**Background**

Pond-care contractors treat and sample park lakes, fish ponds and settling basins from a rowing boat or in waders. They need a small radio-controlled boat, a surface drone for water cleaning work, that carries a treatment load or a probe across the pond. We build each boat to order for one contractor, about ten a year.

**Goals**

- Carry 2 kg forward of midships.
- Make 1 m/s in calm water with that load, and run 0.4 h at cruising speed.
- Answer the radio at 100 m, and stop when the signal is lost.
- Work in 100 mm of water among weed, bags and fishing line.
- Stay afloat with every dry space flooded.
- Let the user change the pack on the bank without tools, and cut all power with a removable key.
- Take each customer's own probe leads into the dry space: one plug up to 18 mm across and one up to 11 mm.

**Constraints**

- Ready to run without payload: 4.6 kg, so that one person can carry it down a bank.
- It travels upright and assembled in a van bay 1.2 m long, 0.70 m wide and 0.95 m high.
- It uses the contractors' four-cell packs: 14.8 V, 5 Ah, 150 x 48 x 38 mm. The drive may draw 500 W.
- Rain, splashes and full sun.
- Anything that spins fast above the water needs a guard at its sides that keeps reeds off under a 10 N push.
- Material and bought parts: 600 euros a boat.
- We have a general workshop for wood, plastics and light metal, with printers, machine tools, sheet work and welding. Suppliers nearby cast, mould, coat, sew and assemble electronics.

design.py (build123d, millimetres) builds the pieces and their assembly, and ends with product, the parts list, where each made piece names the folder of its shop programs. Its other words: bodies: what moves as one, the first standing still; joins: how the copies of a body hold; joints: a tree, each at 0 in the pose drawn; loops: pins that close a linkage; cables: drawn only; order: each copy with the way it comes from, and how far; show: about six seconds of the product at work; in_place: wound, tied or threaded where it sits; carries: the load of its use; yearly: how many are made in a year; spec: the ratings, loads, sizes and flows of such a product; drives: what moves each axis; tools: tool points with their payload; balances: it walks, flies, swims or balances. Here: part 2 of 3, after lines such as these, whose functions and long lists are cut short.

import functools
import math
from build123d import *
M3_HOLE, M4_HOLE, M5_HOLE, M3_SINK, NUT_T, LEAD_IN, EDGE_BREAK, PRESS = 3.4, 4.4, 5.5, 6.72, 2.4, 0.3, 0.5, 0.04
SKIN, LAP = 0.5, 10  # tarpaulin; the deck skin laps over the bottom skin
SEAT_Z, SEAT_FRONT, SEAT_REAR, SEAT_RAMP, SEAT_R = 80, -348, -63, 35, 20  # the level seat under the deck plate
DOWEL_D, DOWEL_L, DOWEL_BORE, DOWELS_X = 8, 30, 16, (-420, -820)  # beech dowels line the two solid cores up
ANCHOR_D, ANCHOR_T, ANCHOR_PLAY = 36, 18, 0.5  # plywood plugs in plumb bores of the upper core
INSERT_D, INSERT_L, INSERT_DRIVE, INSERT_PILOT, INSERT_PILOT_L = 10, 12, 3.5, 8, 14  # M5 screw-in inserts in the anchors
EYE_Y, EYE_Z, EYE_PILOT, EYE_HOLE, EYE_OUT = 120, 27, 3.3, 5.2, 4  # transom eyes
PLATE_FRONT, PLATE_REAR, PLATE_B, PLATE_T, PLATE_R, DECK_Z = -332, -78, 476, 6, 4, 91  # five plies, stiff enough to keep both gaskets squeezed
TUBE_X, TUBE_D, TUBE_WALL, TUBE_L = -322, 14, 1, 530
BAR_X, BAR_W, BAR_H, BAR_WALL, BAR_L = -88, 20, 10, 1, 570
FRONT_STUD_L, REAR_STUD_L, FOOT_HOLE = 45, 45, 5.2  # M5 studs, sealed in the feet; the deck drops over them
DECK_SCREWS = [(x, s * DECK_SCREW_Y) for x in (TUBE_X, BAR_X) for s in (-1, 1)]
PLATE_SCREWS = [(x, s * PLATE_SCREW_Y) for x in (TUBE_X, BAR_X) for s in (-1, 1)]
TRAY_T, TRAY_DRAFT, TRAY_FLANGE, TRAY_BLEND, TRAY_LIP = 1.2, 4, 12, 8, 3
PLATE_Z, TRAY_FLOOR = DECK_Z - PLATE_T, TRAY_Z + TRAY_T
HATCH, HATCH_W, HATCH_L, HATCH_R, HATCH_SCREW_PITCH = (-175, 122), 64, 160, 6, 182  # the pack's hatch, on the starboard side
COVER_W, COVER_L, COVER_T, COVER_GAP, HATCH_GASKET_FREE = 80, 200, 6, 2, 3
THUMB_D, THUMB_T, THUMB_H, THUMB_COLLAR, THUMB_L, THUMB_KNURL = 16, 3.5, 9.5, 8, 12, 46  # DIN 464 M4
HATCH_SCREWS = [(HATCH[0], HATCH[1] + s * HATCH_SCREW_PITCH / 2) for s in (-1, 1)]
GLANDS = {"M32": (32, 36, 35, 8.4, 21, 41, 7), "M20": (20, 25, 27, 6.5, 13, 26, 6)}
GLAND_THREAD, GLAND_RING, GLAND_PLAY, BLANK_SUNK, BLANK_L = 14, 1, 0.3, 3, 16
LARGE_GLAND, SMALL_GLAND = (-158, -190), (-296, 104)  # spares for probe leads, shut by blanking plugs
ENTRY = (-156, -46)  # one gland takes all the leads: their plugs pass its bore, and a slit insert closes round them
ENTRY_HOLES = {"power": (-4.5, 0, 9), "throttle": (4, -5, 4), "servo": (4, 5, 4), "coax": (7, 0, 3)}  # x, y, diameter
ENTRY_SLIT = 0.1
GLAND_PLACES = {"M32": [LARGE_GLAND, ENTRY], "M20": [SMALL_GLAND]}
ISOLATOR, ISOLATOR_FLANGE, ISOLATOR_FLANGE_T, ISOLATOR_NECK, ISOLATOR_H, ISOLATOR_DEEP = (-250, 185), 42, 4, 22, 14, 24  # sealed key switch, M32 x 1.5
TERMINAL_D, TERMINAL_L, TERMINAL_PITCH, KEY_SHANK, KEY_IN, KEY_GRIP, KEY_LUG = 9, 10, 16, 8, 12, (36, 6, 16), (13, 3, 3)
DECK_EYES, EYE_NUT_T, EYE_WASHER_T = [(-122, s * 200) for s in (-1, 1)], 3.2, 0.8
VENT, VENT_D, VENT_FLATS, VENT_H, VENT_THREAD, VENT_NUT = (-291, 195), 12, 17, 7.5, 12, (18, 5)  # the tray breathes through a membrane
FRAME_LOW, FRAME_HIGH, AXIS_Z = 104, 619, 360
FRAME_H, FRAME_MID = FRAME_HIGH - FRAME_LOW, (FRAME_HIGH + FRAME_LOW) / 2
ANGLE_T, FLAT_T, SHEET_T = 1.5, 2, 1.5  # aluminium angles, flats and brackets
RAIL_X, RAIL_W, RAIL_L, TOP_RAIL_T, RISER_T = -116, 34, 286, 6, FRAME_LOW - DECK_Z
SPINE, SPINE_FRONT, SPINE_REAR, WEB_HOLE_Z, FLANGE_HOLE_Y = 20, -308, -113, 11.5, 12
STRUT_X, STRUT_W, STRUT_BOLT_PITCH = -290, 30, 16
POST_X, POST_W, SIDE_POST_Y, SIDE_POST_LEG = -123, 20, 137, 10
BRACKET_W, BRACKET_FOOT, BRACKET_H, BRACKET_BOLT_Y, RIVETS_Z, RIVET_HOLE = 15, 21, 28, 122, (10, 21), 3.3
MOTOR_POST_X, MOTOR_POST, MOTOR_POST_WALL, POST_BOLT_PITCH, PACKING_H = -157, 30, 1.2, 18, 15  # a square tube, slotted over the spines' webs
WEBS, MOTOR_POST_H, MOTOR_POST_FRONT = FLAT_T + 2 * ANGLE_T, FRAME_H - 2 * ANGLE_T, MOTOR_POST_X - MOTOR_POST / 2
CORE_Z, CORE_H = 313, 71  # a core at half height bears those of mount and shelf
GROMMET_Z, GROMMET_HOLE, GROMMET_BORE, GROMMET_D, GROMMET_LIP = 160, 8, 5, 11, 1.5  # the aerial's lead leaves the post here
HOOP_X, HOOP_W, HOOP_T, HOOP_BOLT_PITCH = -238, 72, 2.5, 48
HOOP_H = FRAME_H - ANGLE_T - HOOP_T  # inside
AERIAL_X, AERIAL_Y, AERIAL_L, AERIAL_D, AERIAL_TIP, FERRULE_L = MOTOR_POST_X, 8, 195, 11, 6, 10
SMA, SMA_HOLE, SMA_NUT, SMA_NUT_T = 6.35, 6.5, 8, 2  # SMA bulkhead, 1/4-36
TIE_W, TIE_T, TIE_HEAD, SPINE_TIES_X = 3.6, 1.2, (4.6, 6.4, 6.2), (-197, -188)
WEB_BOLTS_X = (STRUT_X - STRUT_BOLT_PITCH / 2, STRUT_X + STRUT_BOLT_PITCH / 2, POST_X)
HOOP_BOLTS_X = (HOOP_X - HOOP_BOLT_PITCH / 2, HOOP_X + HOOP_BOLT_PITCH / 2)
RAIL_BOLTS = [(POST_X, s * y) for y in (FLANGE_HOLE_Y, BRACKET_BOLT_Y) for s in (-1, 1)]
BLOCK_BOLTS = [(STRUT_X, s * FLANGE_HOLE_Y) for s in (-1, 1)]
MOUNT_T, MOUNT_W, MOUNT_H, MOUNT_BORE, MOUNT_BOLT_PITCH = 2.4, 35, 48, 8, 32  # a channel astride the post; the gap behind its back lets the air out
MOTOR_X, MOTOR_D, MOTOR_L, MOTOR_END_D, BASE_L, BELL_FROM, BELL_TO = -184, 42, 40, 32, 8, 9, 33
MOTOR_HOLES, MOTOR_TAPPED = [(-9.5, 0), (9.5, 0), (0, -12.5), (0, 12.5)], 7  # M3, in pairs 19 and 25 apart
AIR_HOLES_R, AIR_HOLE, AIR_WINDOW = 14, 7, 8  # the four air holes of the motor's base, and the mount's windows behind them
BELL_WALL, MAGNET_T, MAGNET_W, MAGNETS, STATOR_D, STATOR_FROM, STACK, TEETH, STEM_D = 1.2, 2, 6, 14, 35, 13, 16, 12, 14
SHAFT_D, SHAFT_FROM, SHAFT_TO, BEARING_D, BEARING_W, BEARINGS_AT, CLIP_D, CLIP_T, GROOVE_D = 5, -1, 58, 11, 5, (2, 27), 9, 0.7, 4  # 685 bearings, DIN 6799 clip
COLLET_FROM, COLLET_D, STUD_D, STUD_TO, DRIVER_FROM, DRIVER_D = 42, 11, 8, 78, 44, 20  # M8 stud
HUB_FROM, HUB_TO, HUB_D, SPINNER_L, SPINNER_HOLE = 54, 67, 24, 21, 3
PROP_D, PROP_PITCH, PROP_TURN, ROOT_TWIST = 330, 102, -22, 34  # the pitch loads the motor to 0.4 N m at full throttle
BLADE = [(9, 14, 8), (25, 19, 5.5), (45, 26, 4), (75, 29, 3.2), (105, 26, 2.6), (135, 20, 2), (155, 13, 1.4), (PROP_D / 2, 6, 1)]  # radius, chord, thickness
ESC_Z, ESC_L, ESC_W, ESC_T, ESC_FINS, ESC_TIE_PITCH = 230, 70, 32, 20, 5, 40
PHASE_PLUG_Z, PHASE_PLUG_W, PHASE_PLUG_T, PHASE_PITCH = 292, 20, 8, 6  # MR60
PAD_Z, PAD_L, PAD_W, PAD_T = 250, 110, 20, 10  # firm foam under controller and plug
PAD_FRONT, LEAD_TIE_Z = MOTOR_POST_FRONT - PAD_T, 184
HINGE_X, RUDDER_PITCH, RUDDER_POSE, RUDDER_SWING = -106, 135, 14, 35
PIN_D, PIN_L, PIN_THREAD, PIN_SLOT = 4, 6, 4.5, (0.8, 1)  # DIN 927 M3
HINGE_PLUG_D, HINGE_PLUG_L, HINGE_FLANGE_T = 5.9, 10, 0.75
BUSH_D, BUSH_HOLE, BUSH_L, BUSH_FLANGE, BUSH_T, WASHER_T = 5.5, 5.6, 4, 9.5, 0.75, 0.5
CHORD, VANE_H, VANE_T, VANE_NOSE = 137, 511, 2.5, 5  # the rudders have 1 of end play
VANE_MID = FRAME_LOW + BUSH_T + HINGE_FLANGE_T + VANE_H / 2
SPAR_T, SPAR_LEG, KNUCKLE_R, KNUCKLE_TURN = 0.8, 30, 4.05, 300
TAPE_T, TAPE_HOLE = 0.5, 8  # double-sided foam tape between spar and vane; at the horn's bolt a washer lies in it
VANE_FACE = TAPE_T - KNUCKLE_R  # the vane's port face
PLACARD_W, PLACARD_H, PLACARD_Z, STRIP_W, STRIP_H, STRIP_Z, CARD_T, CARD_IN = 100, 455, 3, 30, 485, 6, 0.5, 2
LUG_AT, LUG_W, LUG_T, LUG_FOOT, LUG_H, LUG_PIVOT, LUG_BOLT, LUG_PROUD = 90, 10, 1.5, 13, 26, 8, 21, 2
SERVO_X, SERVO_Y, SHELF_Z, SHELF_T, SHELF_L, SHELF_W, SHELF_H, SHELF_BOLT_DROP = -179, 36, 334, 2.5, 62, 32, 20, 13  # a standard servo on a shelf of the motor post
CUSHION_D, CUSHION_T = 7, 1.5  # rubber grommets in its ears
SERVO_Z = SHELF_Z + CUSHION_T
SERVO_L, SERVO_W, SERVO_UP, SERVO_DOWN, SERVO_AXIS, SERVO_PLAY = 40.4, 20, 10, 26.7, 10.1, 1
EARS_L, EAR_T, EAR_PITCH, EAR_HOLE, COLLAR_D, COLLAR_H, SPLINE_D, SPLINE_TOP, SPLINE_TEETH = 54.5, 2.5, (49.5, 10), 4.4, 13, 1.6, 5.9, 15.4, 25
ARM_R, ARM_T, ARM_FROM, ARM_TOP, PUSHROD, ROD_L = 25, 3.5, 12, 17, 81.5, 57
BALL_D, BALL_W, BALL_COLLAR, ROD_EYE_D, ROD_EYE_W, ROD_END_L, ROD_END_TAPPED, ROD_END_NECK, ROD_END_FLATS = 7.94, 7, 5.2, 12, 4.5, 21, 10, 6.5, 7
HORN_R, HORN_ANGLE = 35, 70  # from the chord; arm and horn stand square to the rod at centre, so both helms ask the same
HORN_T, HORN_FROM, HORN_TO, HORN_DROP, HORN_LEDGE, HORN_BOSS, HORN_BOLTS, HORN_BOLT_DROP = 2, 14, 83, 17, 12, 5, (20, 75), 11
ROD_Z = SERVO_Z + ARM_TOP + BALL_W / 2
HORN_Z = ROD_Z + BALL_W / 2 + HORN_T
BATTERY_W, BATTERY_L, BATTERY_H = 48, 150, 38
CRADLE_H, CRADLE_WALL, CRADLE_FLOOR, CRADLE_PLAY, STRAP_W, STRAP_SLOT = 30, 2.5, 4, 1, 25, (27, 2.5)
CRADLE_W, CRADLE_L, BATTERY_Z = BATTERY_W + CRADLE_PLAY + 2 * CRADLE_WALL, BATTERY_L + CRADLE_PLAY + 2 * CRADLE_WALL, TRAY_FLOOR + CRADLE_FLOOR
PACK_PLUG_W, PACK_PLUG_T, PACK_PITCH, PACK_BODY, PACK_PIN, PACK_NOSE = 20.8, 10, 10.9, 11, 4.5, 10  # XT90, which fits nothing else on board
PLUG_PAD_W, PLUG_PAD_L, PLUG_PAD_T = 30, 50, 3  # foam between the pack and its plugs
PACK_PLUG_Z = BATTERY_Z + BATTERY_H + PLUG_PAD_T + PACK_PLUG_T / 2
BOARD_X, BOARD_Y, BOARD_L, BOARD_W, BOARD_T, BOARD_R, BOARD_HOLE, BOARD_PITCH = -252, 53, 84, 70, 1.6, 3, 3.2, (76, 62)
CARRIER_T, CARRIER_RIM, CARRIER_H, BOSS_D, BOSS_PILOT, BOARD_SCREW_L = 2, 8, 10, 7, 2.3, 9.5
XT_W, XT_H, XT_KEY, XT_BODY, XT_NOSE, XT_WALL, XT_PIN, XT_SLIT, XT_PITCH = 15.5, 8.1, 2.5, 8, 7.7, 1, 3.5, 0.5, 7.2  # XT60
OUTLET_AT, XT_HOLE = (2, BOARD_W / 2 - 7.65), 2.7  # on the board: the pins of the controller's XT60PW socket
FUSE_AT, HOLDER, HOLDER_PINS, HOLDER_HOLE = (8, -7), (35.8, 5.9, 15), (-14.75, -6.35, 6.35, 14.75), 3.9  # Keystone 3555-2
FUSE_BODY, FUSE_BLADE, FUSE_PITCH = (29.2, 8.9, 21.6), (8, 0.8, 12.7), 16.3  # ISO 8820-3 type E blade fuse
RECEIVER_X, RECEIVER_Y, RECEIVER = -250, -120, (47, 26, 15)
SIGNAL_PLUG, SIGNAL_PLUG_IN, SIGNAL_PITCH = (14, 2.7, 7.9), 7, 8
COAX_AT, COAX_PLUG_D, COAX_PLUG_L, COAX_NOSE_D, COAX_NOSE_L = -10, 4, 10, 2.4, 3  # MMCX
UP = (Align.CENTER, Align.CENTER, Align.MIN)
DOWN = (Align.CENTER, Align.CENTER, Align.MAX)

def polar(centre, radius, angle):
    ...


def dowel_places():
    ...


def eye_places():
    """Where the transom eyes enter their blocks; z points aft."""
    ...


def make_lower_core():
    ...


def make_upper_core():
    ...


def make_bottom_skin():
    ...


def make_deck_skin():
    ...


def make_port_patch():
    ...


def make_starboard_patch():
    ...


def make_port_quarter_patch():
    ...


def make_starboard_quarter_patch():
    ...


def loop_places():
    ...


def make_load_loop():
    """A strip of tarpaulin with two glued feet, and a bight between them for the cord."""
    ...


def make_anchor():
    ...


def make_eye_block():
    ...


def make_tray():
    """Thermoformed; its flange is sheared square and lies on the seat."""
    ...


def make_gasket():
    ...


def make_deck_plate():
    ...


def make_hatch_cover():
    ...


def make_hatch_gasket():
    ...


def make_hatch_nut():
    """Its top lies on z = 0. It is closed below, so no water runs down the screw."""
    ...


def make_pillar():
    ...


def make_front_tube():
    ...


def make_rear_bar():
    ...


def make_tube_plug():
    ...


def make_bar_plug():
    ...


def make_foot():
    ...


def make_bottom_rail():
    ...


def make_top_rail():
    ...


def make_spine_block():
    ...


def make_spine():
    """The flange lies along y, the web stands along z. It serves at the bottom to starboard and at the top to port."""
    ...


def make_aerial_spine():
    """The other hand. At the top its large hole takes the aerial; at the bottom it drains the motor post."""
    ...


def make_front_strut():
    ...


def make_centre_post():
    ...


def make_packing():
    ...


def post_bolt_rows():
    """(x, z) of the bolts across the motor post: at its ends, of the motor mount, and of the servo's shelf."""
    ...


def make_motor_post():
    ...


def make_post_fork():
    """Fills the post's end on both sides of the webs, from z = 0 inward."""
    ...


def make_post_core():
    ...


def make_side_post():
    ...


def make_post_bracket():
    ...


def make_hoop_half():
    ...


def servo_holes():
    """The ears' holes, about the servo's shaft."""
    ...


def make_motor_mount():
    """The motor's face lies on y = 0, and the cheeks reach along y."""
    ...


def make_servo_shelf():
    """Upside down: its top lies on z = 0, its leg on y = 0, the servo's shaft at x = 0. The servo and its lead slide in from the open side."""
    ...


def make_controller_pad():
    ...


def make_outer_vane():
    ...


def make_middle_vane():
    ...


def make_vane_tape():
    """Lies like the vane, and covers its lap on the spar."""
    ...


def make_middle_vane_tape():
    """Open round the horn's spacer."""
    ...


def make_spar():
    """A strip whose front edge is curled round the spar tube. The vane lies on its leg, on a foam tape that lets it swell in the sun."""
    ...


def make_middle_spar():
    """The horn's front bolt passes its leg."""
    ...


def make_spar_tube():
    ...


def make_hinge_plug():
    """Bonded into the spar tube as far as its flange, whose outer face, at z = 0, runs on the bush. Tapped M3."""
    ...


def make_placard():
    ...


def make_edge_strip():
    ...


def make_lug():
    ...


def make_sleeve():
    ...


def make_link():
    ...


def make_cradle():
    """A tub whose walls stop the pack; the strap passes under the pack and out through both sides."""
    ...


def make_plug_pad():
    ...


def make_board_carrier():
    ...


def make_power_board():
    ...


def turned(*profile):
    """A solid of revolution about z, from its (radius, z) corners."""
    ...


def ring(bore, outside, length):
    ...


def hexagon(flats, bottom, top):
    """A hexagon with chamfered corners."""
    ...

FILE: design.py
def make_motor_base():
    """With the stem that carries stator and bearings."""
    front = BEARINGS_AT[1] + BEARING_W
    with BuildPart() as base:
        add(turned((0, 0), (MOTOR_END_D / 2, 0), (MOTOR_D / 2, BASE_L - 3), (MOTOR_D / 2, BASE_L), (STEM_D / 2, BASE_L), (STEM_D / 2, front), (0, front)))
        Hole(BEARING_D / 2 - 1)
        Cylinder(BEARING_D / 2, BEARINGS_AT[0] + BEARING_W, align=UP, mode=Mode.SUBTRACT)
        with Locations((0, 0, front)):
            Hole(BEARING_D / 2, BEARING_W)
        with Locations(MOTOR_HOLES):
            Cylinder(1.5, MOTOR_TAPPED, align=UP, mode=Mode.SUBTRACT)
        with PolarLocations(AIR_HOLES_R, 4, 45):
            Hole(AIR_HOLE / 2)
    return base.part


def make_motor_stator():
    with BuildPart() as stator:
        with BuildSketch(Plane.XY.offset(STATOR_FROM)):
            Circle(STATOR_D / 2)
            Circle(STATOR_D / 2 - 1.5, mode=Mode.SUBTRACT)
            with PolarLocations(STATOR_D / 2, TEETH, 180 / TEETH):
                Rectangle(5, 1.6, mode=Mode.SUBTRACT)
            Circle(STEM_D / 2 + 2.5)
        extrude(amount=STACK)
        with Locations((0, 0, STATOR_FROM + STACK / 2)):
            with PolarLocations((STATOR_D + STEM_D) / 4 + 0.4, TEETH):
                Box((STATOR_D - STEM_D) / 2 - 2.8, 4.6, STACK + 5)  # coils
        Hole(STEM_D / 2)
    return stator.part


def make_motor_bell():
    with BuildPart() as bell:
        add(Pos(0, 0, BELL_FROM) * ring(MOTOR_D - 2 * BELL_WALL, MOTOR_D, BELL_TO - BELL_FROM))
        with Locations((0, 0, STATOR_FROM)):
            with PolarLocations(MOTOR_D / 2 - BELL_WALL - MAGNET_T / 2 + 0.1, MAGNETS):
                Box(MAGNET_T, MAGNET_W, STACK, align=UP)
    return bell.part


def make_motor_cap():
    with BuildPart() as cap:
        add(turned((SHAFT_D / 2, BELL_TO - 1), (SHAFT_D / 2 + 1, BELL_TO - 1), (SHAFT_D / 2 + 1, BELL_TO + 2), (MOTOR_D / 2 - 2, BELL_TO + 2), (MOTOR_D / 2 - 2, BELL_TO), (MOTOR_D / 2, BELL_TO), (MOTOR_D / 2, BELL_TO + 3), (MOTOR_END_D / 2, MOTOR_L), (SHAFT_D / 2, MOTOR_L)))
        with PolarLocations(MOTOR_END_D / 2 - 4.5, 5):
            Hole(AIR_HOLE / 2)
    return cap.part


def make_motor_shaft():
    with BuildPart() as shaft:
        with Locations((0, 0, SHAFT_FROM)):
            Cylinder(SHAFT_D / 2, SHAFT_TO - SHAFT_FROM, align=UP)
        chamfer(shaft.edges().filter_by(GeomType.CIRCLE), LEAD_IN)
        add(Pos(0, 0, BEARINGS_AT[0] - CLIP_T - 0.1) * ring(GROOVE_D, CLIP_D, CLIP_T), mode=Mode.SUBTRACT)
    return shaft.part


def make_motor_clip():
    with BuildPart() as clip:
        add(ring(GROOVE_D, CLIP_D - 1, CLIP_T))
        Box(CLIP_D, GROOVE_D - 0.7, 2 * CLIP_D, align=(Align.MIN, Align.CENTER, Align.CENTER), mode=Mode.SUBTRACT)
    return clip.part


def make_collet():
    """A split cone that the spinner nut draws into the driver, and so onto the shaft."""
    with BuildPart() as collet:
        add(turned((0, COLLET_FROM), (COLLET_D / 2, COLLET_FROM), (COLLET_D / 2, DRIVER_FROM), (STUD_D / 2, HUB_FROM - 1), (STUD_D / 2, STUD_TO - 1), (STUD_D / 2 - 1, STUD_TO), (0, STUD_TO)))
        Cylinder(SHAFT_D / 2, SHAFT_TO + 1, align=UP, mode=Mode.SUBTRACT)
        with PolarLocations(0, 2, 0, 180):
            Box(DRIVER_D, 0.6, HUB_FROM, align=UP, mode=Mode.SUBTRACT)
    return collet.part


def make_prop_driver():
    return turned((COLLET_D / 2, DRIVER_FROM), (DRIVER_D / 2 - 2, DRIVER_FROM), (DRIVER_D / 2, HUB_FROM - 3), (DRIVER_D / 2, HUB_FROM), (STUD_D / 2 + 0.1, HUB_FROM), (STUD_D / 2 + 0.1, HUB_FROM - 1), (STUD_D / 2, HUB_FROM - 1))


def make_propeller():
    with BuildPart() as blade:
        for radius, chord, thick in BLADE:
            twist = min(math.degrees(math.atan(PROP_PITCH / (2 * math.pi * radius))), ROOT_TWIST)
            with BuildSketch(Plane.YZ.offset(radius)):
                Ellipse(chord / 2, thick / 2, rotation=twist)  # the aerofoil
        loft()
    with BuildPart() as propeller:
        with Locations((0, 0, (HUB_FROM + HUB_TO) / 2)):
            Cylinder(HUB_D / 2, HUB_TO - HUB_FROM)
            with PolarLocations(0, 2):
                add(blade.part)
        Hole(STUD_D / 2 + 0.05)
    return propeller.part


def make_spinner_nut():
    with BuildPart() as nut:
        with BuildSketch(Plane.XZ):
            with BuildLine():
                Polyline((0, SPINNER_L), (0, 0), (DRIVER_D / 2, 0), (DRIVER_D / 2, 3))
                ThreePointArc((DRIVER_D / 2, 3), (0.38 * DRIVER_D, 0.6 * SPINNER_L), (2, SPINNER_L))
                Line((2, SPINNER_L), (0, SPINNER_L))
            make_face()
        revolve(axis=Axis.Z)
        Cylinder(STUD_D / 2, STUD_TO - HUB_TO + 1.5, align=UP, mode=Mode.SUBTRACT)
        with Locations(Location((0, 0, SPINNER_L - 5.5), (0, 90, 0))):
            Hole(SPINNER_HOLE / 2)  # for a tommy bar
    return nut.part


def make_speed_controller():
    """Its back lies on z = 0, its length along y."""
    with BuildPart() as controller:
        Box(ESC_W, ESC_L, ESC_T, align=UP)
        fillet(controller.edges().filter_by(Axis.X), 3)
        with Locations((0, 0, ESC_T)):
            with GridLocations(ESC_W / (ESC_FINS + 1.5), 0, ESC_FINS + 1, 1):
                Box(3, ESC_L, 5, align=DOWN, mode=Mode.SUBTRACT)
    return controller.part


def plug_section(width, height, inset):
    """Keyed by two cut corners."""
    with BuildSketch() as section:
        Rectangle(width - 2 * inset, height - 2 * inset)
        chamfer(section.vertices().group_by(Axis.X)[-1], XT_KEY - inset / 2)
    return section.sketch


def socket(width, height, poles, pitch, body=XT_BODY, pin=XT_PIN, nose=XT_NOSE):
    """The female half: its body ends at z = 0, where its nose begins."""
    with BuildPart() as half:
        extrude(plug_section(width, height, 0), -body)
        extrude(plug_section(width, height, XT_WALL), nose)
        with GridLocations(pitch, 0, poles, 1):
            Cylinder(pin / 2, nose, align=UP, mode=Mode.SUBTRACT)
    return half.part


def plug(width, height, poles, pitch, body=XT_BODY, pin=XT_PIN, nose=XT_NOSE):
    """The male half: its shroud begins at z = 0 and grips the socket's nose. Its pins are slit crosswise, and spring."""
    with BuildPart() as half:
        extrude(plug_section(width, height, 0), nose + body)
        extrude(plug_section(width, height, XT_WALL + PRESS / 2), nose, mode=Mode.SUBTRACT)
        with Locations((0, 0, 1)):
            with GridLocations(pitch, 0, poles, 1):
                Cylinder(pin / 2, nose, align=UP)
                for turn in (0, 90):
                    Box(pin + PRESS, XT_SLIT, nose - 1.5, (0, 0, turn), UP, Mode.SUBTRACT)
    return half.part


def make_isolator():
    """With its sealing ring; the panel's face is z = 0, and its two terminals point down."""
    r, flange, neck = GLANDS["M32"][0] / 2, ISOLATOR_FLANGE / 2, ISOLATOR_NECK / 2
    with BuildPart() as body:
        add(turned((0, -ISOLATOR_DEEP), (r - 1.5, -ISOLATOR_DEEP), (r - 1.5, -GLAND_THREAD - 1.5), (r, -GLAND_THREAD), (r, 0), (flange, 0), (flange, ISOLATOR_FLANGE_T - 1), (neck, ISOLATOR_FLANGE_T), (neck, ISOLATOR_H), (0, ISOLATOR_H)))
        with Locations((0, 0, ISOLATOR_H)):
            Hole(KEY_SHANK / 2, KEY_IN)
            Box(KEY_LUG[1], KEY_LUG[0], KEY_IN, align=DOWN, mode=Mode.SUBTRACT)
        with Locations((0, 0, ISOLATOR_H - KEY_IN)):
            Cylinder(KEY_LUG[0] / 2 + 1, KEY_LUG[2], align=UP, mode=Mode.SUBTRACT)
        with Locations((0, 0, -ISOLATOR_DEEP)):
            with GridLocations(TERMINAL_PITCH, 0, 2, 1):
                Cylinder(TERMINAL_D / 2, TERMINAL_L, align=DOWN)
    return body.part


def make_isolator_key():
    """A quarter turn opens the switch and frees the key."""
    with BuildPart() as key:
        Box(*KEY_GRIP, align=UP)
        fillet(key.edges().filter_by(Axis.Y), KEY_GRIP[1] / 2)
        Cylinder(KEY_SHANK / 2, 2 * KEY_IN)
        with Locations((0, 0, -KEY_IN)):
            Box(*KEY_LUG, align=UP)
    return key.part


def make_battery():
    with BuildPart() as battery:
        Box(BATTERY_W, BATTERY_L, BATTERY_H, align=UP)
        fillet(battery.edges(), 3)
    return battery.part


def make_fuse_holder():
    with BuildPart() as holder:
        Box(*HOLDER, align=UP)
        fillet(holder.edges().filter_by(Axis.Z), 1)
        with Locations([(x, 0) for x in HOLDER_PINS]):
            Cylinder(HOLDER_HOLE / 2 - 0.1, BOARD_T + 1, align=DOWN)
        with Locations((0, 0, HOLDER[2])):
            with GridLocations(FUSE_PITCH, 0, 2, 1):
                Box(FUSE_BLADE[0] - PRESS, FUSE_BLADE[1] - PRESS, FUSE_BLADE[2] + 1, align=DOWN, mode=Mode.SUBTRACT)
    return holder.part


def make_fuse():
    with BuildPart() as fuse:
        Box(*FUSE_BODY, align=UP)
        chamfer(fuse.faces().sort_by(Axis.Z)[-1].edges(), EDGE_BREAK)
        with GridLocations(FUSE_PITCH, 0, 2, 1):
            Box(*FUSE_BLADE, align=DOWN)
    return fuse.part


def make_receiver():
    with BuildPart() as receiver:
        Box(*RECEIVER, align=UP)
        fillet(receiver.edges().filter_by(Axis.Z), 2)
        with Locations((RECEIVER[0] / 2 - SIGNAL_PLUG_IN, 0, RECEIVER[2] / 2)):
            with GridLocations(0, SIGNAL_PITCH, 1, 3):
                add(signal_housing(-PRESS), mode=Mode.SUBTRACT)
        with Locations(coax_socket()):
            Hole((COAX_NOSE_D - PRESS) / 2, COAX_NOSE_L)
    return receiver.part


def coax_socket():
    """On the receiver's side; z points outward."""
    return Location((COAX_AT, -RECEIVER[1] / 2, RECEIVER[2] / 2), (90, 0, 0))


def make_coax_plug():
    return turned((0, -COAX_NOSE_L), (COAX_NOSE_D / 2, -COAX_NOSE_L), (COAX_NOSE_D / 2, 0), (COAX_PLUG_D / 2, 0), (COAX_PLUG_D / 2, COAX_PLUG_L), (0, COAX_PLUG_L))


def signal_housing(grow):
    with BuildPart() as housing:
        Box(SIGNAL_PLUG[0], SIGNAL_PLUG[1] + grow, SIGNAL_PLUG[2] + grow, align=(Align.MIN, Align.CENTER, Align.CENTER))
        chamfer(housing.edges().filter_by(Axis.X).group_by(Axis.Y)[0], 0.7)
    return housing.part


def make_signal_plug():
    return signal_housing(0)


def make_servo_case():
    """The ears' underside lies on z = 0, the shaft on z, the lead's end toward +x."""
    middle = SERVO_AXIS - SERVO_L / 2
    with BuildPart() as case:
        with Locations((middle, 0, -SERVO_DOWN)):
            Box(SERVO_L, SERVO_W, SERVO_UP + SERVO_DOWN, align=UP)
        fillet(case.edges().filter_by(Axis.Z), 1)
        with BuildSketch():
            with Locations((middle, 0)):
                RectangleRounded(EARS_L, SERVO_W, 1.6)
            with Locations(servo_holes()):
                Circle(EAR_HOLE / 2, mode=Mode.SUBTRACT)
        extrude(amount=EAR_T)
        with Locations((0, 0, SERVO_UP + COLLAR_H)):
            Cylinder(COLLAR_D / 2, COLLAR_H, align=DOWN)
            with Locations((-8, 0)):
                Cylinder(5, COLLAR_H, align=DOWN)  # over the idler gear
            Hole(SPLINE_D / 2 + 0.05, 8)
    return case.part


def spline(bottom):
    with BuildPart() as shaft:
        with BuildSketch(Plane.XY.offset(bottom)):
            Polygon([polar((0, 0), SPLINE_D / 2 - 0.3 * (k % 2), 180 * k / SPLINE_TEETH) for k in range(2 * SPLINE_TEETH)], align=None)
        extrude(amount=SPLINE_TOP - bottom)
    return shaft.part


def make_servo_output():
    with BuildPart() as output:
        add(spline(ARM_FROM))
        with Locations((0, 0, ARM_FROM)):
            Cylinder(SPLINE_D / 2, 8, align=DOWN)
        with Locations((0, 0, SPLINE_TOP)):
            Hole(1.5, 6)
    return output.part


def make_servo_arm():
    with BuildPart() as arm:
        with BuildSketch(Plane.XY.offset(ARM_TOP)):
            SlotCenterPoint((ARM_R / 2, 0), (ARM_R, 0), 7)
        extrude(amount=-ARM_T)
        with Locations((0, 0, ARM_TOP)):
            Cylinder(5.5, ARM_TOP - ARM_FROM, align=DOWN)
        add(spline(ARM_FROM), mode=Mode.SUBTRACT)
        Hole(1.6)
        with Locations((ARM_R, 0)):
            Hole(1.5)
    return arm.part


def make_rod_end():
    """The ball's bore runs along z, the shank along x."""
    along = Plane.YZ.offset(ROD_END_L).location
    with BuildPart() as body:
        Cylinder(ROD_EYE_D / 2, ROD_EYE_W)
        fillet(body.edges().filter_by(GeomType.CIRCLE), 0.7)
        add(along * hexagon(ROD_END_FLATS, -3, 0))
        with Locations(along):
            Cylinder(ROD_END_NECK / 2, ROD_END_L - ROD_EYE_D / 2 + 1, align=DOWN)
            Hole(1.5, ROD_END_TAPPED)
        Sphere(BALL_D / 2 + 0.03, mode=Mode.SUBTRACT)
    return body.part


def make_rod_end_ball():
    with BuildPart() as ball:
        Sphere(BALL_D / 2)
        Box(BALL_D, BALL_D, BALL_W, mode=Mode.INTERSECT)
        Cylinder(BALL_COLLAR / 2, BALL_W)
        Hole(1.5)
    return ball.part


def make_aerial():
    r = AERIAL_D / 2
    with BuildPart() as whip:
        add(turned((0, FERRULE_L), (r, FERRULE_L), (r, 0.3 * AERIAL_L), (r - 0.5, 0.7 * AERIAL_L), (AERIAL_TIP / 2, 0.8 * AERIAL_L), (AERIAL_TIP / 2, AERIAL_L), (0, AERIAL_L)))
        fillet(whip.edges().sort_by(Axis.Z)[-1], 2)
    return whip.part


def make_aerial_ferrule():
    with BuildPart() as ferrule:
        add(hexagon(SMA_NUT, 0, FERRULE_L / 2))
        Cylinder(SMA_NUT / 2 - 0.1, FERRULE_L, align=UP)
        Cylinder(SMA / 2, 6, align=UP, mode=Mode.SUBTRACT)
    return ferrule.part


def make_aerial_socket():
    """Its hexagon bears on z = 0 from below."""
    with BuildPart() as jack:
        add(hexagon(SMA_NUT, -SMA_NUT_T, 0))
        Cylinder(SMA / 2, 11, align=UP)
        Cylinder(2.2, 10, align=DOWN)
    return jack.part


def gland(size):
    """With its sealing ring and dome nut; the panel's face is z = 0."""
    thread, flats, height, collar, bore, *_ = GLANDS[size]
    with BuildPart() as body:
        add(turned((0, -GLAND_THREAD), (thread / 2 - 0.7, -GLAND_THREAD), (thread / 2, 0.7 - GLAND_THREAD), (thread / 2, 0), (flats / 2, 0), (flats / 2, GLAND_RING), (0.47 * flats, GLAND_RING), (0.47 * flats, height), (0, height)))
        fillet(body.edges().sort_by(Axis.Z)[-1], 0.45 * flats - bore / 2)
        add(hexagon(flats, GLAND_RING, collar))
        add(hexagon(flats, collar + 1, 0.64 * height))
        Hole(bore / 2)
    return body.part


def make_vent():
    """With its sealing ring; the panel's face is z = 0. Air passes a membrane under its cap."""
    r = VENT_D / 2
    with BuildPart() as vent:
        add(turned((0, -VENT_THREAD), (r - 0.7, -VENT_THREAD), (r, 0.7 - VENT_THREAD), (r, 0), (r + 2, 0), (r + 2, VENT_H - 1), (r + 1, VENT_H), (0, VENT_H)))
        add(hexagon(VENT_FLATS, GLAND_RING, VENT_H - 3))
        Cylinder(r / 2, VENT_THREAD, align=DOWN, mode=Mode.SUBTRACT)
    return vent.part


def blanking_plug(size):
    r = (GLANDS[size][4] + PRESS) / 2
    return turned((0, -BLANK_L), (r - 1, -BLANK_L), (r, 1 - BLANK_L), (r, 0), (0, 0))


def make_entry_insert():
    with BuildPart() as insert:
        add(blanking_plug("M32"))
        for x, y, d in ENTRY_HOLES.values():
            with Locations(Location((x, y), math.degrees(math.atan2(y, x)))):
                Hole(d / 2)
                Box(BLANK_L, ENTRY_SLIT, BLANK_L, align=(Align.MIN, Align.CENTER, Align.MAX), mode=Mode.SUBTRACT)
    return insert.part


def grommet(bore, hole, outside, panel, lip):
    """The panel's face is z = 0."""
    a, b, c = bore / 2, hole / 2, outside / 2
    return turned((a, lip), (c, lip), (c, 0), (b, 0), (b, -panel), (c, -panel), (c, -panel - lip), (a, -panel - lip))


def band(corners, width):
    """Drawn tight round the corners."""
    with BuildPart() as loop:
        with BuildSketch():
            bundle = Polygon(corners, align=None)
            offset(amount=TIE_T)
            add(bundle, mode=Mode.SUBTRACT)
        extrude(amount=width / 2, both=True)
    return loop.part


def make_battery_strap():
    """Round the pack, the cradle's sides and the pack's plug; y points up from the pack's underside."""
    half = [(CRADLE_W / 2, 0), (CRADLE_W / 2, CRADLE_H - CRADLE_FLOOR), (BATTERY_W / 2, BATTERY_H - 1), (PACK_PLUG_W / 2, BATTERY_H + PLUG_PAD_T + PACK_PLUG_T)]
    return band(half + [(-x, y) for x, y in half[::-1]], STRAP_W)


def cable_tie(corners, head, tail=()):
    """The head sits at a Location whose x points outward, and an uncut tail bends away from it."""
    with BuildPart() as tie:
        add(band(corners, TIE_W))
        with Locations(head):
            Box(*TIE_HEAD, align=(Align.MIN, Align.CENTER, Align.CENTER))
        if tail:
            radius, angle = tail
            with BuildSketch(Plane(head * Pos(TIE_HEAD[0], 0) * Rot(0, 90, 0))):
                Rectangle(TIE_W, TIE_T)
            revolve(axis=Axis((TIE_HEAD[0], radius, 0), (0, 0, math.copysign(1, radius))).located(head), revolution_arc=angle)
    return tie.part


def post_tie(width, thick, tail=()):
    """Round the motor post and what lies on the pad before it; the pad's front is x = 0."""
    half = [(PAD_T + MOTOR_POST, MOTOR_POST / 2), (PAD_T, MOTOR_POST / 2) if width < MOTOR_POST else (0, width / 2), (-thick, width / 2)]
    return cable_tie(half + [(x, -y) for x, y in half[::-1]], Location((-thick, 0), 180), tail)


def make_spine_tie():
    flange, web = FLAT_T / 2 + SPINE, FLAT_T / 2 + ANGLE_T
    half = [(-SPINE, web), (-ANGLE_T, flange), (0, flange)][::-1]
    return cable_tie(half + [(x, -y) for x, y in half[::-1]], Rot(90, 0, 0), (25, 85))


# ---------------------------------------------------------------- standard parts


def shank(d, length):
    return turned((0, -length), (0.38 * d, -length), (d / 2, 0.12 * d - length), (d / 2, 0), (0, 0))


def button_screw(d, length):
    """ISO 7380."""
    head, high = 1.9 * d, 0.55 * d
    with BuildPart() as screw:
        with BuildSketch(Plane.XZ):
            with BuildLine():
                Polyline((0.4 * d, high), (0, high), (0, 0), (head / 2, 0), (head / 2, 0.15 * high))
                RadiusArc((head / 2, 0.15 * high), (0.4 * d, high), -0.9 * d)
            make_face()
        revolve(axis=Axis.Z)
        add(shank(d, length))
        with BuildSketch(Plane.XY.offset(high)):
            RegularPolygon(math.floor(2 * d / 3) / 2, 6, major_radius=False)
        extrude(amount=-0.35 * d, mode=Mode.SUBTRACT)
    return screw.part


def cap_screw(length):
    """ISO 4762, M3."""
    with BuildPart() as screw:
        add(turned((0, 0), (2.75, 0), (2.75, 2.7), (2.45, 3), (0, 3)))
        add(shank(3, length))
        with BuildSketch(Plane.XY.offset(3)):
            RegularPolygon(1.25, 6, major_radius=False)
        extrude(amount=-1.5, mode=Mode.SUBTRACT)
    return screw.part


def sunk_screw(length):
    """ISO 10642, M3."""
    with BuildPart() as screw:
        add(turned((0, -M3_SINK / 2), (M3_SINK / 2, 0), (0, 0)))
        add(shank(3, length))
        with BuildSketch():
            RegularPolygon(1, 6, major_radius=False)
        extrude(amount=-1.1, mode=Mode.SUBTRACT)
    return screw.part


def make_thumb_screw():
    with BuildPart() as screw:
        with Locations((0, 0, THUMB_H)):
            Cylinder(THUMB_D / 2, THUMB_T, align=DOWN)
            chamfer(screw.edges().filter_by(GeomType.CIRCLE), 0.4)
            with PolarLocations(THUMB_D / 2, THUMB_KNURL):
                Box(0.6, 0.6, THUMB_T, (0, 0, 45), DOWN, Mode.SUBTRACT)
        Cylinder(THUMB_COLLAR / 2, THUMB_H, align=UP)
        add(shank(4, THUMB_L))
    return screw.part


def make_hinge_pin():
    """Its shoulder seats on z = 0."""
    r = PIN_D / 2 - 0.02
    with BuildPart() as pin:
        add(turned((0, 0), (r, 0), (r, PIN_L - EDGE_BREAK), (r - EDGE_BREAK, PIN_L), (0, PIN_L)))
        add(shank(3, PIN_THREAD))
        with Locations((0, 0, PIN_L)):
            Box(PIN_D, *PIN_SLOT, align=DOWN, mode=Mode.SUBTRACT)
    return pin.part


def make_dowel():
    with BuildPart() as dowel:
        Cylinder(DOWEL_D / 2 - 0.05, DOWEL_L)  # without its flutes
        chamfer(dowel.edges().filter_by(GeomType.CIRCLE), 1)
    return dowel.part


def make_board_screw():
    with BuildPart() as screw:
        add(turned((0, -BOARD_SCREW_L), (0.3, -BOARD_SCREW_L), (1.45, 2.3 - BOARD_SCREW_L), (1.45, 0), (2.75, 0), (2.75, 1.4), (1.8, 2.4), (0, 2.4)))
        with Locations((0, 0, 2.4)):
            with PolarLocations(0, 2, 0, 180):
                Box(3, 0.7, 1.4, align=DOWN, mode=Mode.SUBTRACT)
    return screw.part


def nut(thread, flats, height):
    with BuildPart() as part:
        add(hexagon(flats, 0, height))
        Hole(thread / 2)
    return part.part


def locking_nut(thread, flats, metal, height):
    """ISO 10511."""
    with BuildPart() as part:
        add(nut(thread, flats, metal))
        add(turned((thread / 2, metal), (0.47 * flats, metal), (0.47 * flats, 0.9 * height), (0.4 * flats, height), (thread / 2, height)))
    return part.part


def make_insert():
    """Flush with z = 0."""
    with BuildPart() as insert:
        add(shank(INSERT_D, INSERT_L))
        Hole(2.5)
        with BuildSketch():
            RegularPolygon(2.6, 6, major_radius=False)
        extrude(amount=-INSERT_DRIVE, mode=Mode.SUBTRACT)
    return insert.part


def screw_eye(d, wire, length, thread, eye, tip):
    """The thread runs down from z = 0; the eye stands in the xz plane."""
    bend, foot = (eye + wire) / 2, length - thread + wire / 2
    with BuildPart() as part:
        add(turned((0, -thread), (max(d / 2 - 0.65 * tip, 0.15), -thread), (d / 2, tip - thread), (d / 2, 0), (0.49 * wire, 0), (0.49 * wire, foot), (0, foot)))
        with Locations(Location((0, 0, foot + bend), (90, 0, 0))):
            Torus(bend, wire / 2)
    return part.part


def make_rivet():
    """As set, through post and bracket."""
    grip = ANGLE_T + SHEET_T
    return turned((0, 0.4), (0, -grip - 4.5), (1.5, -grip - 4.5), (1.7, -grip - 3.2), (2.3, -grip - 1.3), (2.2, -grip), (1.6, -grip), (1.6, 0), (3.35, 0), (3.35, 0.45), (2.1, 1.1), (1, 1.3), (1, 0.4))


def make_bush():
    r = BUSH_D / 2
    return turned((PIN_D / 2 + 0.02, BUSH_T - BUSH_L), (r - 0.3, BUSH_T - BUSH_L), (r, BUSH_T - BUSH_L + 0.5), (r, 0), (BUSH_FLANGE / 2, 0), (BUSH_FLANGE / 2, BUSH_T), (PIN_D / 2 + 0.3, BUSH_T), (PIN_D / 2 + 0.02, BUSH_T - 0.3))


# ---------------------------------------------------------------- places


def seat(x, y, z, side, up):
    """A place whose y points to the side given and whose z points up or down."""
    return Plane((x, y, z), (side * up, 0, 0), (0, 0, up)).location


def facing(x, y, z, way):
    return Plane((x, y, z), z_dir=way).location


def over(places, height):
    return [place * Pos(0, 0, height) for place in places]


def behind(places, depth):
    """For washers and nuts on the far side of what a screw passes."""
    return [place * Pos(0, 0, -depth) * Rot(180, 0, 0) for place in places]


def level(points, z):
    return [Pos(x, y, z) for x, y in points]


def linkage(rudder):
    """The horn's pin, the arm's pin and the arm's angle, for an angle of the rudders."""
    horn, servo = polar((HINGE_X, 0), HORN_R, HORN_ANGLE + rudder), (SERVO_X, SERVO_Y)
    span = math.dist(horn, servo)
    angle = math.degrees(math.atan2(horn[1] - servo[1], horn[0] - servo[0]) + math.acos((ARM_R**2 + span**2 - PUSHROD**2) / (2 * ARM_R * span)))
    return horn, polar(servo, ARM_R, angle), angle


SIDES, ENDS = (-1, 1), ((FRAME_LOW, 1), (FRAME_HIGH, -1))
HORN_PIN, ARM_PIN, ARM_ANGLE = linkage(RUDDER_POSE)
MOTOR = Plane((MOTOR_X, 0, AXIS_Z), (0, 1, 0), (-1, 0, 0)).location
ROTOR = MOTOR * Rot(0, 0, PROP_TURN)
SERVO = Location((SERVO_X, SERVO_Y, SERVO_Z), 180)
ARM = Location((SERVO_X, SERVO_Y, SERVO_Z), ARM_ANGLE)
ROD = Location((*ARM_PIN, ROD_Z), math.degrees(math.atan2(HORN_PIN[1] - ARM_PIN[1], HORN_PIN[0] - ARM_PIN[0])))
RUDDERS = [Location((HINGE_X, k * RUDDER_PITCH, VANE_MID), RUDDER_POSE) for k in (-1, 0, 1)]
VANES = [rudder * Pos(0, VANE_FACE + VANE_T) * Rot(90, 0, 0) for rudder in RUDDERS]
LUGS = [rudder * seat(LUG_AT, VANE_FACE, -up * (VANE_H / 2 + LUG_PROUD), -1, up) for rudder in RUDDERS for up in (1, -1)]
PIVOTS = [lug * Pos(0, LUG_PIVOT) * Rot(180, 0, 0) for lug in LUGS]
BRACKETS = [seat(POST_X, side * (SIDE_POST_Y - ANGLE_T), z, -side, up) for z, up in ENDS for side in SIDES]
HINGE_ENDS = [rudder * seat(0, 0, -up * (VANE_H / 2 + HINGE_FLANGE_T), 1, up) for rudder in RUDDERS for up in (1, -1)]
CARRIER, RADIO = Location((BOARD_X, BOARD_Y, PLATE_Z), (180, 0, 0)), Location((RECEIVER_X, RECEIVER_Y, PLATE_Z), (180, 0, 0))
BOARD_FACE = CARRIER * Pos(0, 0, CARRIER_H + BOARD_T)
OUTLET = BOARD_FACE * Plane((OUTLET_AT[0], BOARD_W / 2, XT_H / 2), (-1, 0, 0), (0, 1, 0)).location
SIGNAL_PLUGS = [RADIO * Pos(RECEIVER[0] / 2 - SIGNAL_PLUG_IN, k * SIGNAL_PITCH, RECEIVER[2] / 2) for k in (-1, 0, 1)]
PACK_PLUG = Plane((HATCH[0], HATCH[1] - PACK_NOSE / 2, PACK_PLUG_Z), (1, 0, 0), (0, 1, 0)).location
PHASE_PLUG = Location((PAD_FRONT - PHASE_PLUG_T / 2, 0, PHASE_PLUG_Z - XT_NOSE / 2), 90)

if __name__ == "__main__":
    washer, lock_nut, plain_nut = ring(3.2, 7, WASHER_T), locking_nut(3, 5.5, NUT_T, 4), nut(3, 5.5, NUT_T)
    m3 = {length: button_screw(3, length) for length in (6, 8, 10, 12, 14, 25, 30, 35)}
    long_bolt = cap_screw(40)
    eye_washer, eye_lock_nut, eye_nut = ring(4.3, 9, EYE_WASHER_T), locking_nut(4, 7, EYE_NUT_T, 5), nut(4, 7, EYE_NUT_T)
    anchor, insert, eye_block, foot, dowel, load_loop = make_anchor(), make_insert(), make_eye_block(), make_foot(), make_dowel(), make_load_loop()
    transom_eye, deck_eye = screw_eye(5, 5, 30, 21, 10, 6.4), screw_eye(4, 3.5, 20, 18, 6, 0.7)
    spine, aerial_spine, packing, side_post, bracket = make_spine(), make_aerial_spine(), make_packing(), make_side_post(), make_post_bracket()
    hoop_half, rivet, bush, pin, spar, outer_vane = make_hoop_half(), make_rivet(), make_bush(), make_hinge_pin(), make_spar(), make_outer_vane()
    placard, lug, sleeve, link, rod_end, ball = make_placard(), make_lug(), make_sleeve(), make_link(), make_rod_end(), make_rod_end_ball()
    fork, spar_tube, vane_tape, hinge_plug, hatch_nut, thumb_screw = make_post_fork(), make_spar_tube(), make_vane_tape(), make_hinge_plug(), make_hatch_nut(), make_thumb_screw()
    xt60, xt90, mr60 = (XT_W, XT_H, 2, XT_PITCH), (PACK_PLUG_W, PACK_PLUG_T, 2, PACK_PITCH, PACK_BODY, PACK_PIN, PACK_NOSE), (PHASE_PLUG_W, PHASE_PLUG_T, 3, PHASE_PITCH)
    glands, gland_nuts = {size: gland(size) for size in GLANDS}, {size: nut(row[0], *row[5:]) for size, row in GLANDS.items()}
    bearing, signal_plug, board_screw = ring(SHAFT_D, BEARING_D, BEARING_W), make_signal_plug(), make_board_screw()
    spine_tie, controller_tie, rail_screw, cushion = make_spine_tie(), post_tie(ESC_W, ESC_T), sunk_screw(12), grommet(3.1, EAR_HOLE, CUSHION_D, EAR_T, CUSHION_T)
    front_stud, rear_stud, deck_nut, tube_plug, bar_plug = shank(5, FRONT_STUD_L), shank(5, REAR_STUD_L), locking_nut(5, 8, 4.7, 6.2), make_tube_plug(), make_bar_plug()

    anchors = level(DECK_SCREWS, SEAT_Z - SKIN)
    gland_at = {size: level(points, DECK_Z) for size, points in GLAND_PLACES.items()}

    plate_bolts = behind(level(PLATE_SCREWS, PLATE_Z), 0)
    web_bolts = [facing(x, -WEBS / 2, z + up * WEB_HOLE_Z, (0, -1, 0)) for z, up in ENDS for x in WEB_BOLTS_X]
    post_bolts, mount_bolts, shelf_bolts = [[facing(x, y, z, (0, 1, 0)) for x, z in row] for row, y in zip(post_bolt_rows(), (MOTOR_POST / 2, MOUNT_W / 2, MOTOR_POST / 2 + SHELF_T))]
    hoop_bolts = [Pos(x, side * FLANGE_HOLE_Y, z) for side in SIDES for z in (FRAME_LOW + ANGLE_T, FRAME_HIGH) for x in HOOP_BOLTS_X]
    foot_bolts = level(RAIL_BOLTS + BLOCK_BOLTS, FRAME_LOW + ANGLE_T)
    rail_bolts = level(RAIL_BOLTS, FRAME_HIGH + TOP_RAIL_T)
    ears = [SERVO * Pos(x, y, EAR_T) for x, y in servo_holes()]
    lug_bolts = [place * facing(0, LUG_T, LUG_BOLT, (0, 1, 0)) for place in LUGS]
    horn_holes = [VANES[1] * Pos(u, HORN_Z - HORN_BOLT_DROP - VANE_MID) for u in HORN_BOLTS]
    horn_bolts = over(horn_holes[:1], VANE_T + TAPE_T + SPAR_T) + over(horn_holes[1:], VANE_T)
    rod_ends, balls = [ROD, ROD * Pos(PUSHROD, 0) * Rot(0, 0, 180)], level([ARM_PIN, HORN_PIN], ROD_Z)
    aerial = Pos(AERIAL_X, AERIAL_Y, FRAME_HIGH)

    assembly = Compound(children=[
        Location() * make_lower_core(),  # Lower core-1
        Location() * make_upper_core(),  # Upper core-1
        *[place * dowel for place in dowel_places()],  # Dowel
        *[place * anchor for place in over(anchors, -ANCHOR_T)],  # Anchor
        *[place * insert for place in anchors],  # Insert
        *[place * eye_block for place in eye_places()],  # Eye block
        Location() * make_bottom_skin(),  # Bottom skin-1
        Location() * make_deck_skin(),  # Deck skin-1
        Location() * make_port_patch(),  # Port patch-1
        Location() * make_starboard_patch(),  # Starboard patch-1
        Location() * make_port_quarter_patch(),  # Port quarter patch-1
        Location() * make_starboard_quarter_patch(),  # Starboard quarter patch-1
        *[place * load_loop for place in loop_places()],  # Load loop
        *[place * transom_eye for place in over(eye_places(), EYE_OUT)],  # Transom eye
        Location() * make_tray(),  # Tray-1
        Pos(0, 0, SEAT_Z + TRAY_T) * make_gasket(),  # Gasket-1
        Pos(STRUT_X, 0, TRAY_FLOOR) * make_pillar(),  # Pillar-1
        Pos(*HATCH, TRAY_FLOOR) * make_cradle(),  # Cradle-1
        Pos(*HATCH, BATTERY_Z) * make_battery(),  # Battery-1
        Pos(*HATCH, BATTERY_Z + BATTERY_H) * make_plug_pad(),  # Plug pad-1
        PACK_PLUG * socket(*xt90),  # Battery socket-1
        PACK_PLUG * plug(*xt90),  # Pack plug-1
        Location((*HATCH, BATTERY_Z), (90, 0, 0)) * make_battery_strap(),  # Battery strap-1
        CARRIER * make_board_carrier(),  # Board carrier-1
        CARRIER * Pos(0, 0, CARRIER_H) * make_power_board(),  # Power board-1
        *[BOARD_FACE * place * board_screw for place in GridLocations(*BOARD_PITCH, 2, 2)],  # Board screw
        BOARD_FACE * Pos(*FUSE_AT) * make_fuse_holder(),  # Fuse holder-1
        BOARD_FACE * Pos(*FUSE_AT, HOLDER[2]) * make_fuse(),  # Fuse-1
        OUTLET * socket(*xt60),  # Board socket-1
        OUTLET * plug(*xt60),  # Lead plug-1
        RADIO * make_receiver(),  # Receiver-1
        *[place * signal_plug for place in SIGNAL_PLUGS],  # Signal plug
        RADIO * coax_socket() * make_coax_plug(),  # Coax plug-1
        Pos(0, 0, PLATE_Z) * make_deck_plate(),  # Deck plate-1
        *[place * hatch_nut for place in level(HATCH_SCREWS, DECK_Z + COVER_GAP)],  # Hatch nut
        Pos(*HATCH, DECK_Z) * make_hatch_gasket(),  # Hatch gasket-1
        Pos(*HATCH, DECK_Z + COVER_GAP) * make_hatch_cover(),  # Hatch cover-1
        *[place * thumb_screw for place in level(HATCH_SCREWS, DECK_Z + COVER_GAP + COVER_T)],  # Thumb screw
        Pos(TUBE_X, 0, DECK_Z + TUBE_D / 2) * make_front_tube(),  # Front tube-1
        Pos(BAR_X, 0, DECK_Z + BAR_H / 2) * make_rear_bar(),  # Rear bar-1
        *[seat(TUBE_X, 0, DECK_Z + TUBE_D / 2, side, 1) * tube_plug for side in SIDES],  # Tube plug
        *[seat(BAR_X, 0, DECK_Z + BAR_H / 2, side, 1) * bar_plug for side in SIDES],  # Bar plug
        *[place * washer for place in plate_bolts],  # Plate washer
        *[place * m3[25] for place in over(plate_bolts[:2], WASHER_T)],  # Tube bolt
        *[place * m3[25] for place in over(plate_bolts[2:], WASHER_T)],  # Bar bolt
        *[place * lock_nut for place in behind(plate_bolts[:2], PLATE_T + TUBE_D) + behind(plate_bolts[2:], PLATE_T + BAR_H)],  # Plate nut
        *[place * foot for place in level(DECK_SCREWS, SEAT_Z + SKIN)],  # Foot
        *[place * front_stud for place in over(anchors[:2], FRONT_STUD_L - INSERT_L)],  # Front deck stud
        *[place * rear_stud for place in over(anchors[2:], REAR_STUD_L - INSERT_L)],  # Rear deck stud
        *[place * deck_nut for place in level(DECK_SCREWS[:2], DECK_Z + TUBE_D) + level(DECK_SCREWS[2:], DECK_Z + BAR_H)],  # Deck nut
        *[place * glands["M32"] for place in gland_at["M32"]],  # Gland M32
        *[place * glands["M20"] for place in gland_at["M20"]],  # Gland M20
        *[place * gland_nuts["M32"] for place in behind(gland_at["M32"], PLATE_T)],  # Gland nut M32
        *[place * gland_nuts["M20"] for place in behind(gland_at["M20"], PLATE_T)],  # Gland nut M20
        Pos(*LARGE_GLAND, DECK_Z + GLANDS["M32"][2] - BLANK_SUNK) * blanking_plug("M32"),  # Large blanking plug-1
        Pos(*SMALL_GLAND, DECK_Z + GLANDS["M20"][2] - BLANK_SUNK) * blanking_plug("M20"),  # Small blanking plug-1
        Pos(*ENTRY, DECK_Z + GLANDS["M32"][2] - BLANK_SUNK) * make_entry_insert(),  # Entry insert-1
        Pos(*ISOLATOR, DECK_Z) * make_isolator(),  # Isolator-1
        Pos(*ISOLATOR, DECK_Z + ISOLATOR_H) * make_isolator_key(),  # Isolator key-1
        Location((*ISOLATOR, PLATE_Z), (180, 0, 0)) * gland_nuts["M32"],  # Isolator nut-1
        *[place * Rot(0, 0, 90) * deck_eye for place in level(DECK_EYES, DECK_Z + EYE_NUT_T)],  # Deck eye
        *[place * eye_nut for place in level(DECK_EYES, DECK_Z)],  # Eye nut
        *[place * eye_washer for place in behind(level(DECK_EYES, PLATE_Z), 0)],  # Eye washer
        *[place * eye_lock_nut for place in behind(level(DECK_EYES, PLATE_Z), EYE_WASHER_T)],  # Eye lock nut
        Pos(*VENT, DECK_Z) * make_vent(),  # Vent-1
        Location((*VENT, PLATE_Z), (180, 0, 0)) * nut(VENT_D, *VENT_NUT),  # Vent nut-1
        Pos(RAIL_X, 0, DECK_Z) * make_bottom_rail(),  # Bottom rail-1
        Pos(RAIL_X, 0, FRAME_HIGH) * make_top_rail(),  # Top rail-1
        *[seat(HINGE_X, k * RUDDER_PITCH, z, 1, up) * bush for z, up in ENDS for k in (-1, 0, 1)],  # Bush
        Pos(STRUT_X, 0, DECK_Z) * make_spine_block(),  # Spine block-1
        *[seat(0, up * FLAT_T / 2, z, up, up) * spine for z, up in ENDS],  # Spine
        *[seat(0, -up * FLAT_T / 2, z, -up, up) * aerial_spine for z, up in ENDS],  # Aerial spine
        Location((STRUT_X, 0, FRAME_MID), (90, 0, 0)) * make_front_strut(),  # Front strut-1
        Location((POST_X, 0, FRAME_MID), (90, 0, 0)) * make_centre_post(),  # Centre post-1
        *[Location((MOTOR_POST_X, 0, z + up * WEB_HOLE_Z), (90, 0, 0)) * packing for z, up in ENDS],  # Packing
        Pos(MOTOR_POST_X, 0, FRAME_MID) * make_motor_post(),  # Motor post-1
        *[seat(MOTOR_POST_X, 0, z + up * ANGLE_T, 1, up) * fork for z, up in ENDS],  # Post fork
        Pos(MOTOR_POST_X, 0, CORE_Z) * make_post_core(),  # Post core-1
        facing(MOTOR_POST_X, -MOTOR_POST / 2, GROMMET_Z, (0, -1, 0)) * grommet(GROMMET_BORE, GROMMET_HOLE, GROMMET_D, MOTOR_POST_WALL, GROMMET_LIP),  # Post grommet-1
        *[place * m3[10] for place in web_bolts],  # Web bolt
        *[place * lock_nut for place in behind(web_bolts, WEBS)],  # Web nut
        *[place * m3[35] for place in post_bolts],  # Post bolt
        *[place * lock_nut for place in behind(post_bolts, MOTOR_POST)],  # Post nut
        *[seat(POST_X - POST_W / 2, side * SIDE_POST_Y, FRAME_MID, -side, -side) * side_post for side in SIDES],  # Side post
        *[place * bracket for place in BRACKETS],  # Post bracket
        *[place * facing(0, -ANGLE_T, z, (0, -1, 0)) * rivet for place in BRACKETS for z in RIVETS_Z],  # Rivet
        *[seat(HOOP_X, 0, FRAME_LOW + HOOP_H / 2, side, 1) * hoop_half for side in SIDES],  # Hoop half
        *[place * m3[10] for place in hoop_bolts],  # Hoop bolt
        *[place * washer for place in behind(hoop_bolts, ANGLE_T + HOOP_T)],  # Hoop washer
        *[place * lock_nut for place in behind(hoop_bolts, ANGLE_T + HOOP_T + WASHER_T)],  # Hoop nut
        *[place * m3[30] for place in foot_bolts],  # Frame bolt
        *[place * washer for place in behind(foot_bolts, ANGLE_T + RISER_T + PLATE_T)],  # Frame washer
        *[place * lock_nut for place in behind(foot_bolts, ANGLE_T + RISER_T + PLATE_T + WASHER_T)],  # Frame nut
        *[place * rail_screw for place in rail_bolts],  # Rail screw
        *[place * lock_nut for place in behind(rail_bolts, TOP_RAIL_T + ANGLE_T)],  # Rail nut
        aerial * Pos(0, 0, -ANGLE_T) * make_aerial_socket(),  # Aerial socket-1
        aerial * nut(SMA, SMA_NUT, SMA_NUT_T),  # Aerial nut-1
        aerial * Pos(0, 0, 2 * SMA_NUT_T) * make_aerial_ferrule(),  # Aerial ferrule-1
        aerial * Pos(0, 0, 2 * SMA_NUT_T) * make_aerial(),  # Aerial-1
        *[Plane((x, 0, FRAME_HIGH), (0, 0, 1), (way, 0, 0)).location * spine_tie for x, way in zip(SPINE_TIES_X, SIDES)],  # Spine tie
        Location((MOTOR_X, 0, AXIS_Z), -90) * make_motor_mount(),  # Motor mount-1
        *[place * long_bolt for place in mount_bolts],  # Mount bolt
        *[place * lock_nut for place in behind(mount_bolts, MOUNT_W)],  # Mount nut
        MOTOR * make_motor_base(),  # Motor base-1
        MOTOR * make_motor_stator(),  # Motor stator-1
        *[MOTOR * Pos(0, 0, z) * bearing for z in BEARINGS_AT],  # Motor bearing
        ROTOR * make_motor_bell(),  # Motor bell-1
        ROTOR * make_motor_cap(),  # Motor cap-1
        ROTOR * make_motor_shaft(),  # Motor shaft-1
        ROTOR * Pos(0, 0, BEARINGS_AT[0] - CLIP_T - 0.1) * make_motor_clip(),  # Motor clip-1
        *[place * m3[8] for place in behind([MOTOR * Pos(x, y) for x, y in MOTOR_HOLES], MOUNT_T)],  # Motor screw
        ROTOR * make_collet(),  # Collet-1
        ROTOR * make_prop_driver(),  # Prop driver-1
        ROTOR * make_propeller(),  # Propeller-1
        ROTOR * Pos(0, 0, HUB_TO) * make_spinner_nut(),  # Spinner nut-1
        Plane((MOTOR_POST_FRONT, 0, PAD_Z), (0, 1, 0), (-1, 0, 0)).location * make_controller_pad(),  # Controller pad-1
        Plane((PAD_FRONT, 0, ESC_Z), (0, 1, 0), (-1, 0, 0)).location * make_speed_controller(),  # Speed controller-1
        *[Pos(PAD_FRONT, 0, ESC_Z + side * ESC_TIE_PITCH / 2) * controller_tie for side in SIDES],  # Controller tie
        Pos(PAD_FRONT, 0, LEAD_TIE_Z) * post_tie(ENTRY_HOLES["power"][2], (ESC_T + ENTRY_HOLES["power"][2]) / 2),  # Lead tie-1
        PHASE_PLUG * socket(*mr60),  # Phase socket-1
        PHASE_PLUG * plug(*mr60),  # Phase plug-1
        Pos(PAD_FRONT, 0, PHASE_PLUG_Z) * post_tie(PHASE_PLUG_W, PHASE_PLUG_T, (30, 50)),  # Plug tie-1
        seat(SERVO_X, MOTOR_POST / 2, SHELF_Z, 1, -1) * make_servo_shelf(),  # Servo shelf-1
        *[place * long_bolt for place in shelf_bolts],  # Shelf bolt
        *[place * lock_nut for place in behind(shelf_bolts, SHELF_T + MOTOR_POST)],  # Shelf nut
        SERVO * make_servo_case(),  # Servo case-1
        ARM * make_servo_output(),  # Servo output-1
        *[place * cushion for place in ears],  # Servo grommet
        *[place * washer for place in over(ears, CUSHION_T)],  # Servo washer
        *[place * m3[14] for place in over(ears, CUSHION_T + WASHER_T)],  # Servo bolt
        *[place * lock_nut for place in behind(ears, EAR_T + CUSHION_T + SHELF_T)],  # Servo nut
        ARM * make_servo_arm(),  # Servo arm-1
        ARM * Pos(0, 0, ARM_TOP) * m3[6],  # Arm screw-1
        *[place * rod_end for place in rod_ends],  # Rod end
        *[place * ball for place in balls],  # Rod end ball
        ROD * facing((PUSHROD + ROD_L) / 2, 0, 0, (1, 0, 0)) * shank(3, ROD_L),  # Pushrod-1
        *[place * facing(ROD_END_L, 0, 0, (1, 0, 0)) * plain_nut for place in rod_ends],  # Jam nut
        balls[0] * Pos(0, 0, BALL_W / 2) * m3[12],  # Arm ball screw-1
        balls[1] * Pos(0, 0, BALL_W / 2 + HORN_T) * m3[14],  # Horn ball bolt-1
        *[place * lock_nut for place in behind(balls[1:], BALL_W / 2)],  # Horn ball nut
        *[place * spar for place in RUDDERS[::2]],  # Spar
        RUDDERS[1] * make_middle_spar(),  # Middle spar-1
        *[place * outer_vane for place in VANES[::2]],  # Outer vane
        VANES[1] * make_middle_vane(),  # Middle vane-1
        *[place * vane_tape for place in over(VANES[::2], VANE_T)],  # Vane tape
        VANES[1] * Pos(0, 0, VANE_T) * make_middle_vane_tape(),  # Middle vane tape-1
        *[place * spar_tube for place in RUDDERS],  # Spar tube
        *[place * hinge_plug for place in HINGE_ENDS],  # Hinge plug
        *[place * pin for place in behind(HINGE_ENDS, 0)],  # Hinge pin
        *[place * Pos(CHORD - CARD_IN - PLACARD_W / 2, PLACARD_Z, z) * placard for place, z in zip(VANES[::2], (VANE_T, -CARD_T))],  # Placard
        VANES[1] * Pos(CHORD - CARD_IN - STRIP_W / 2, STRIP_Z, VANE_T) * make_edge_strip(),  # Edge strip-1
        *[place * lug for place in LUGS],  # Lug
        *[place * m3[10] for place in lug_bolts],  # Lug bolt
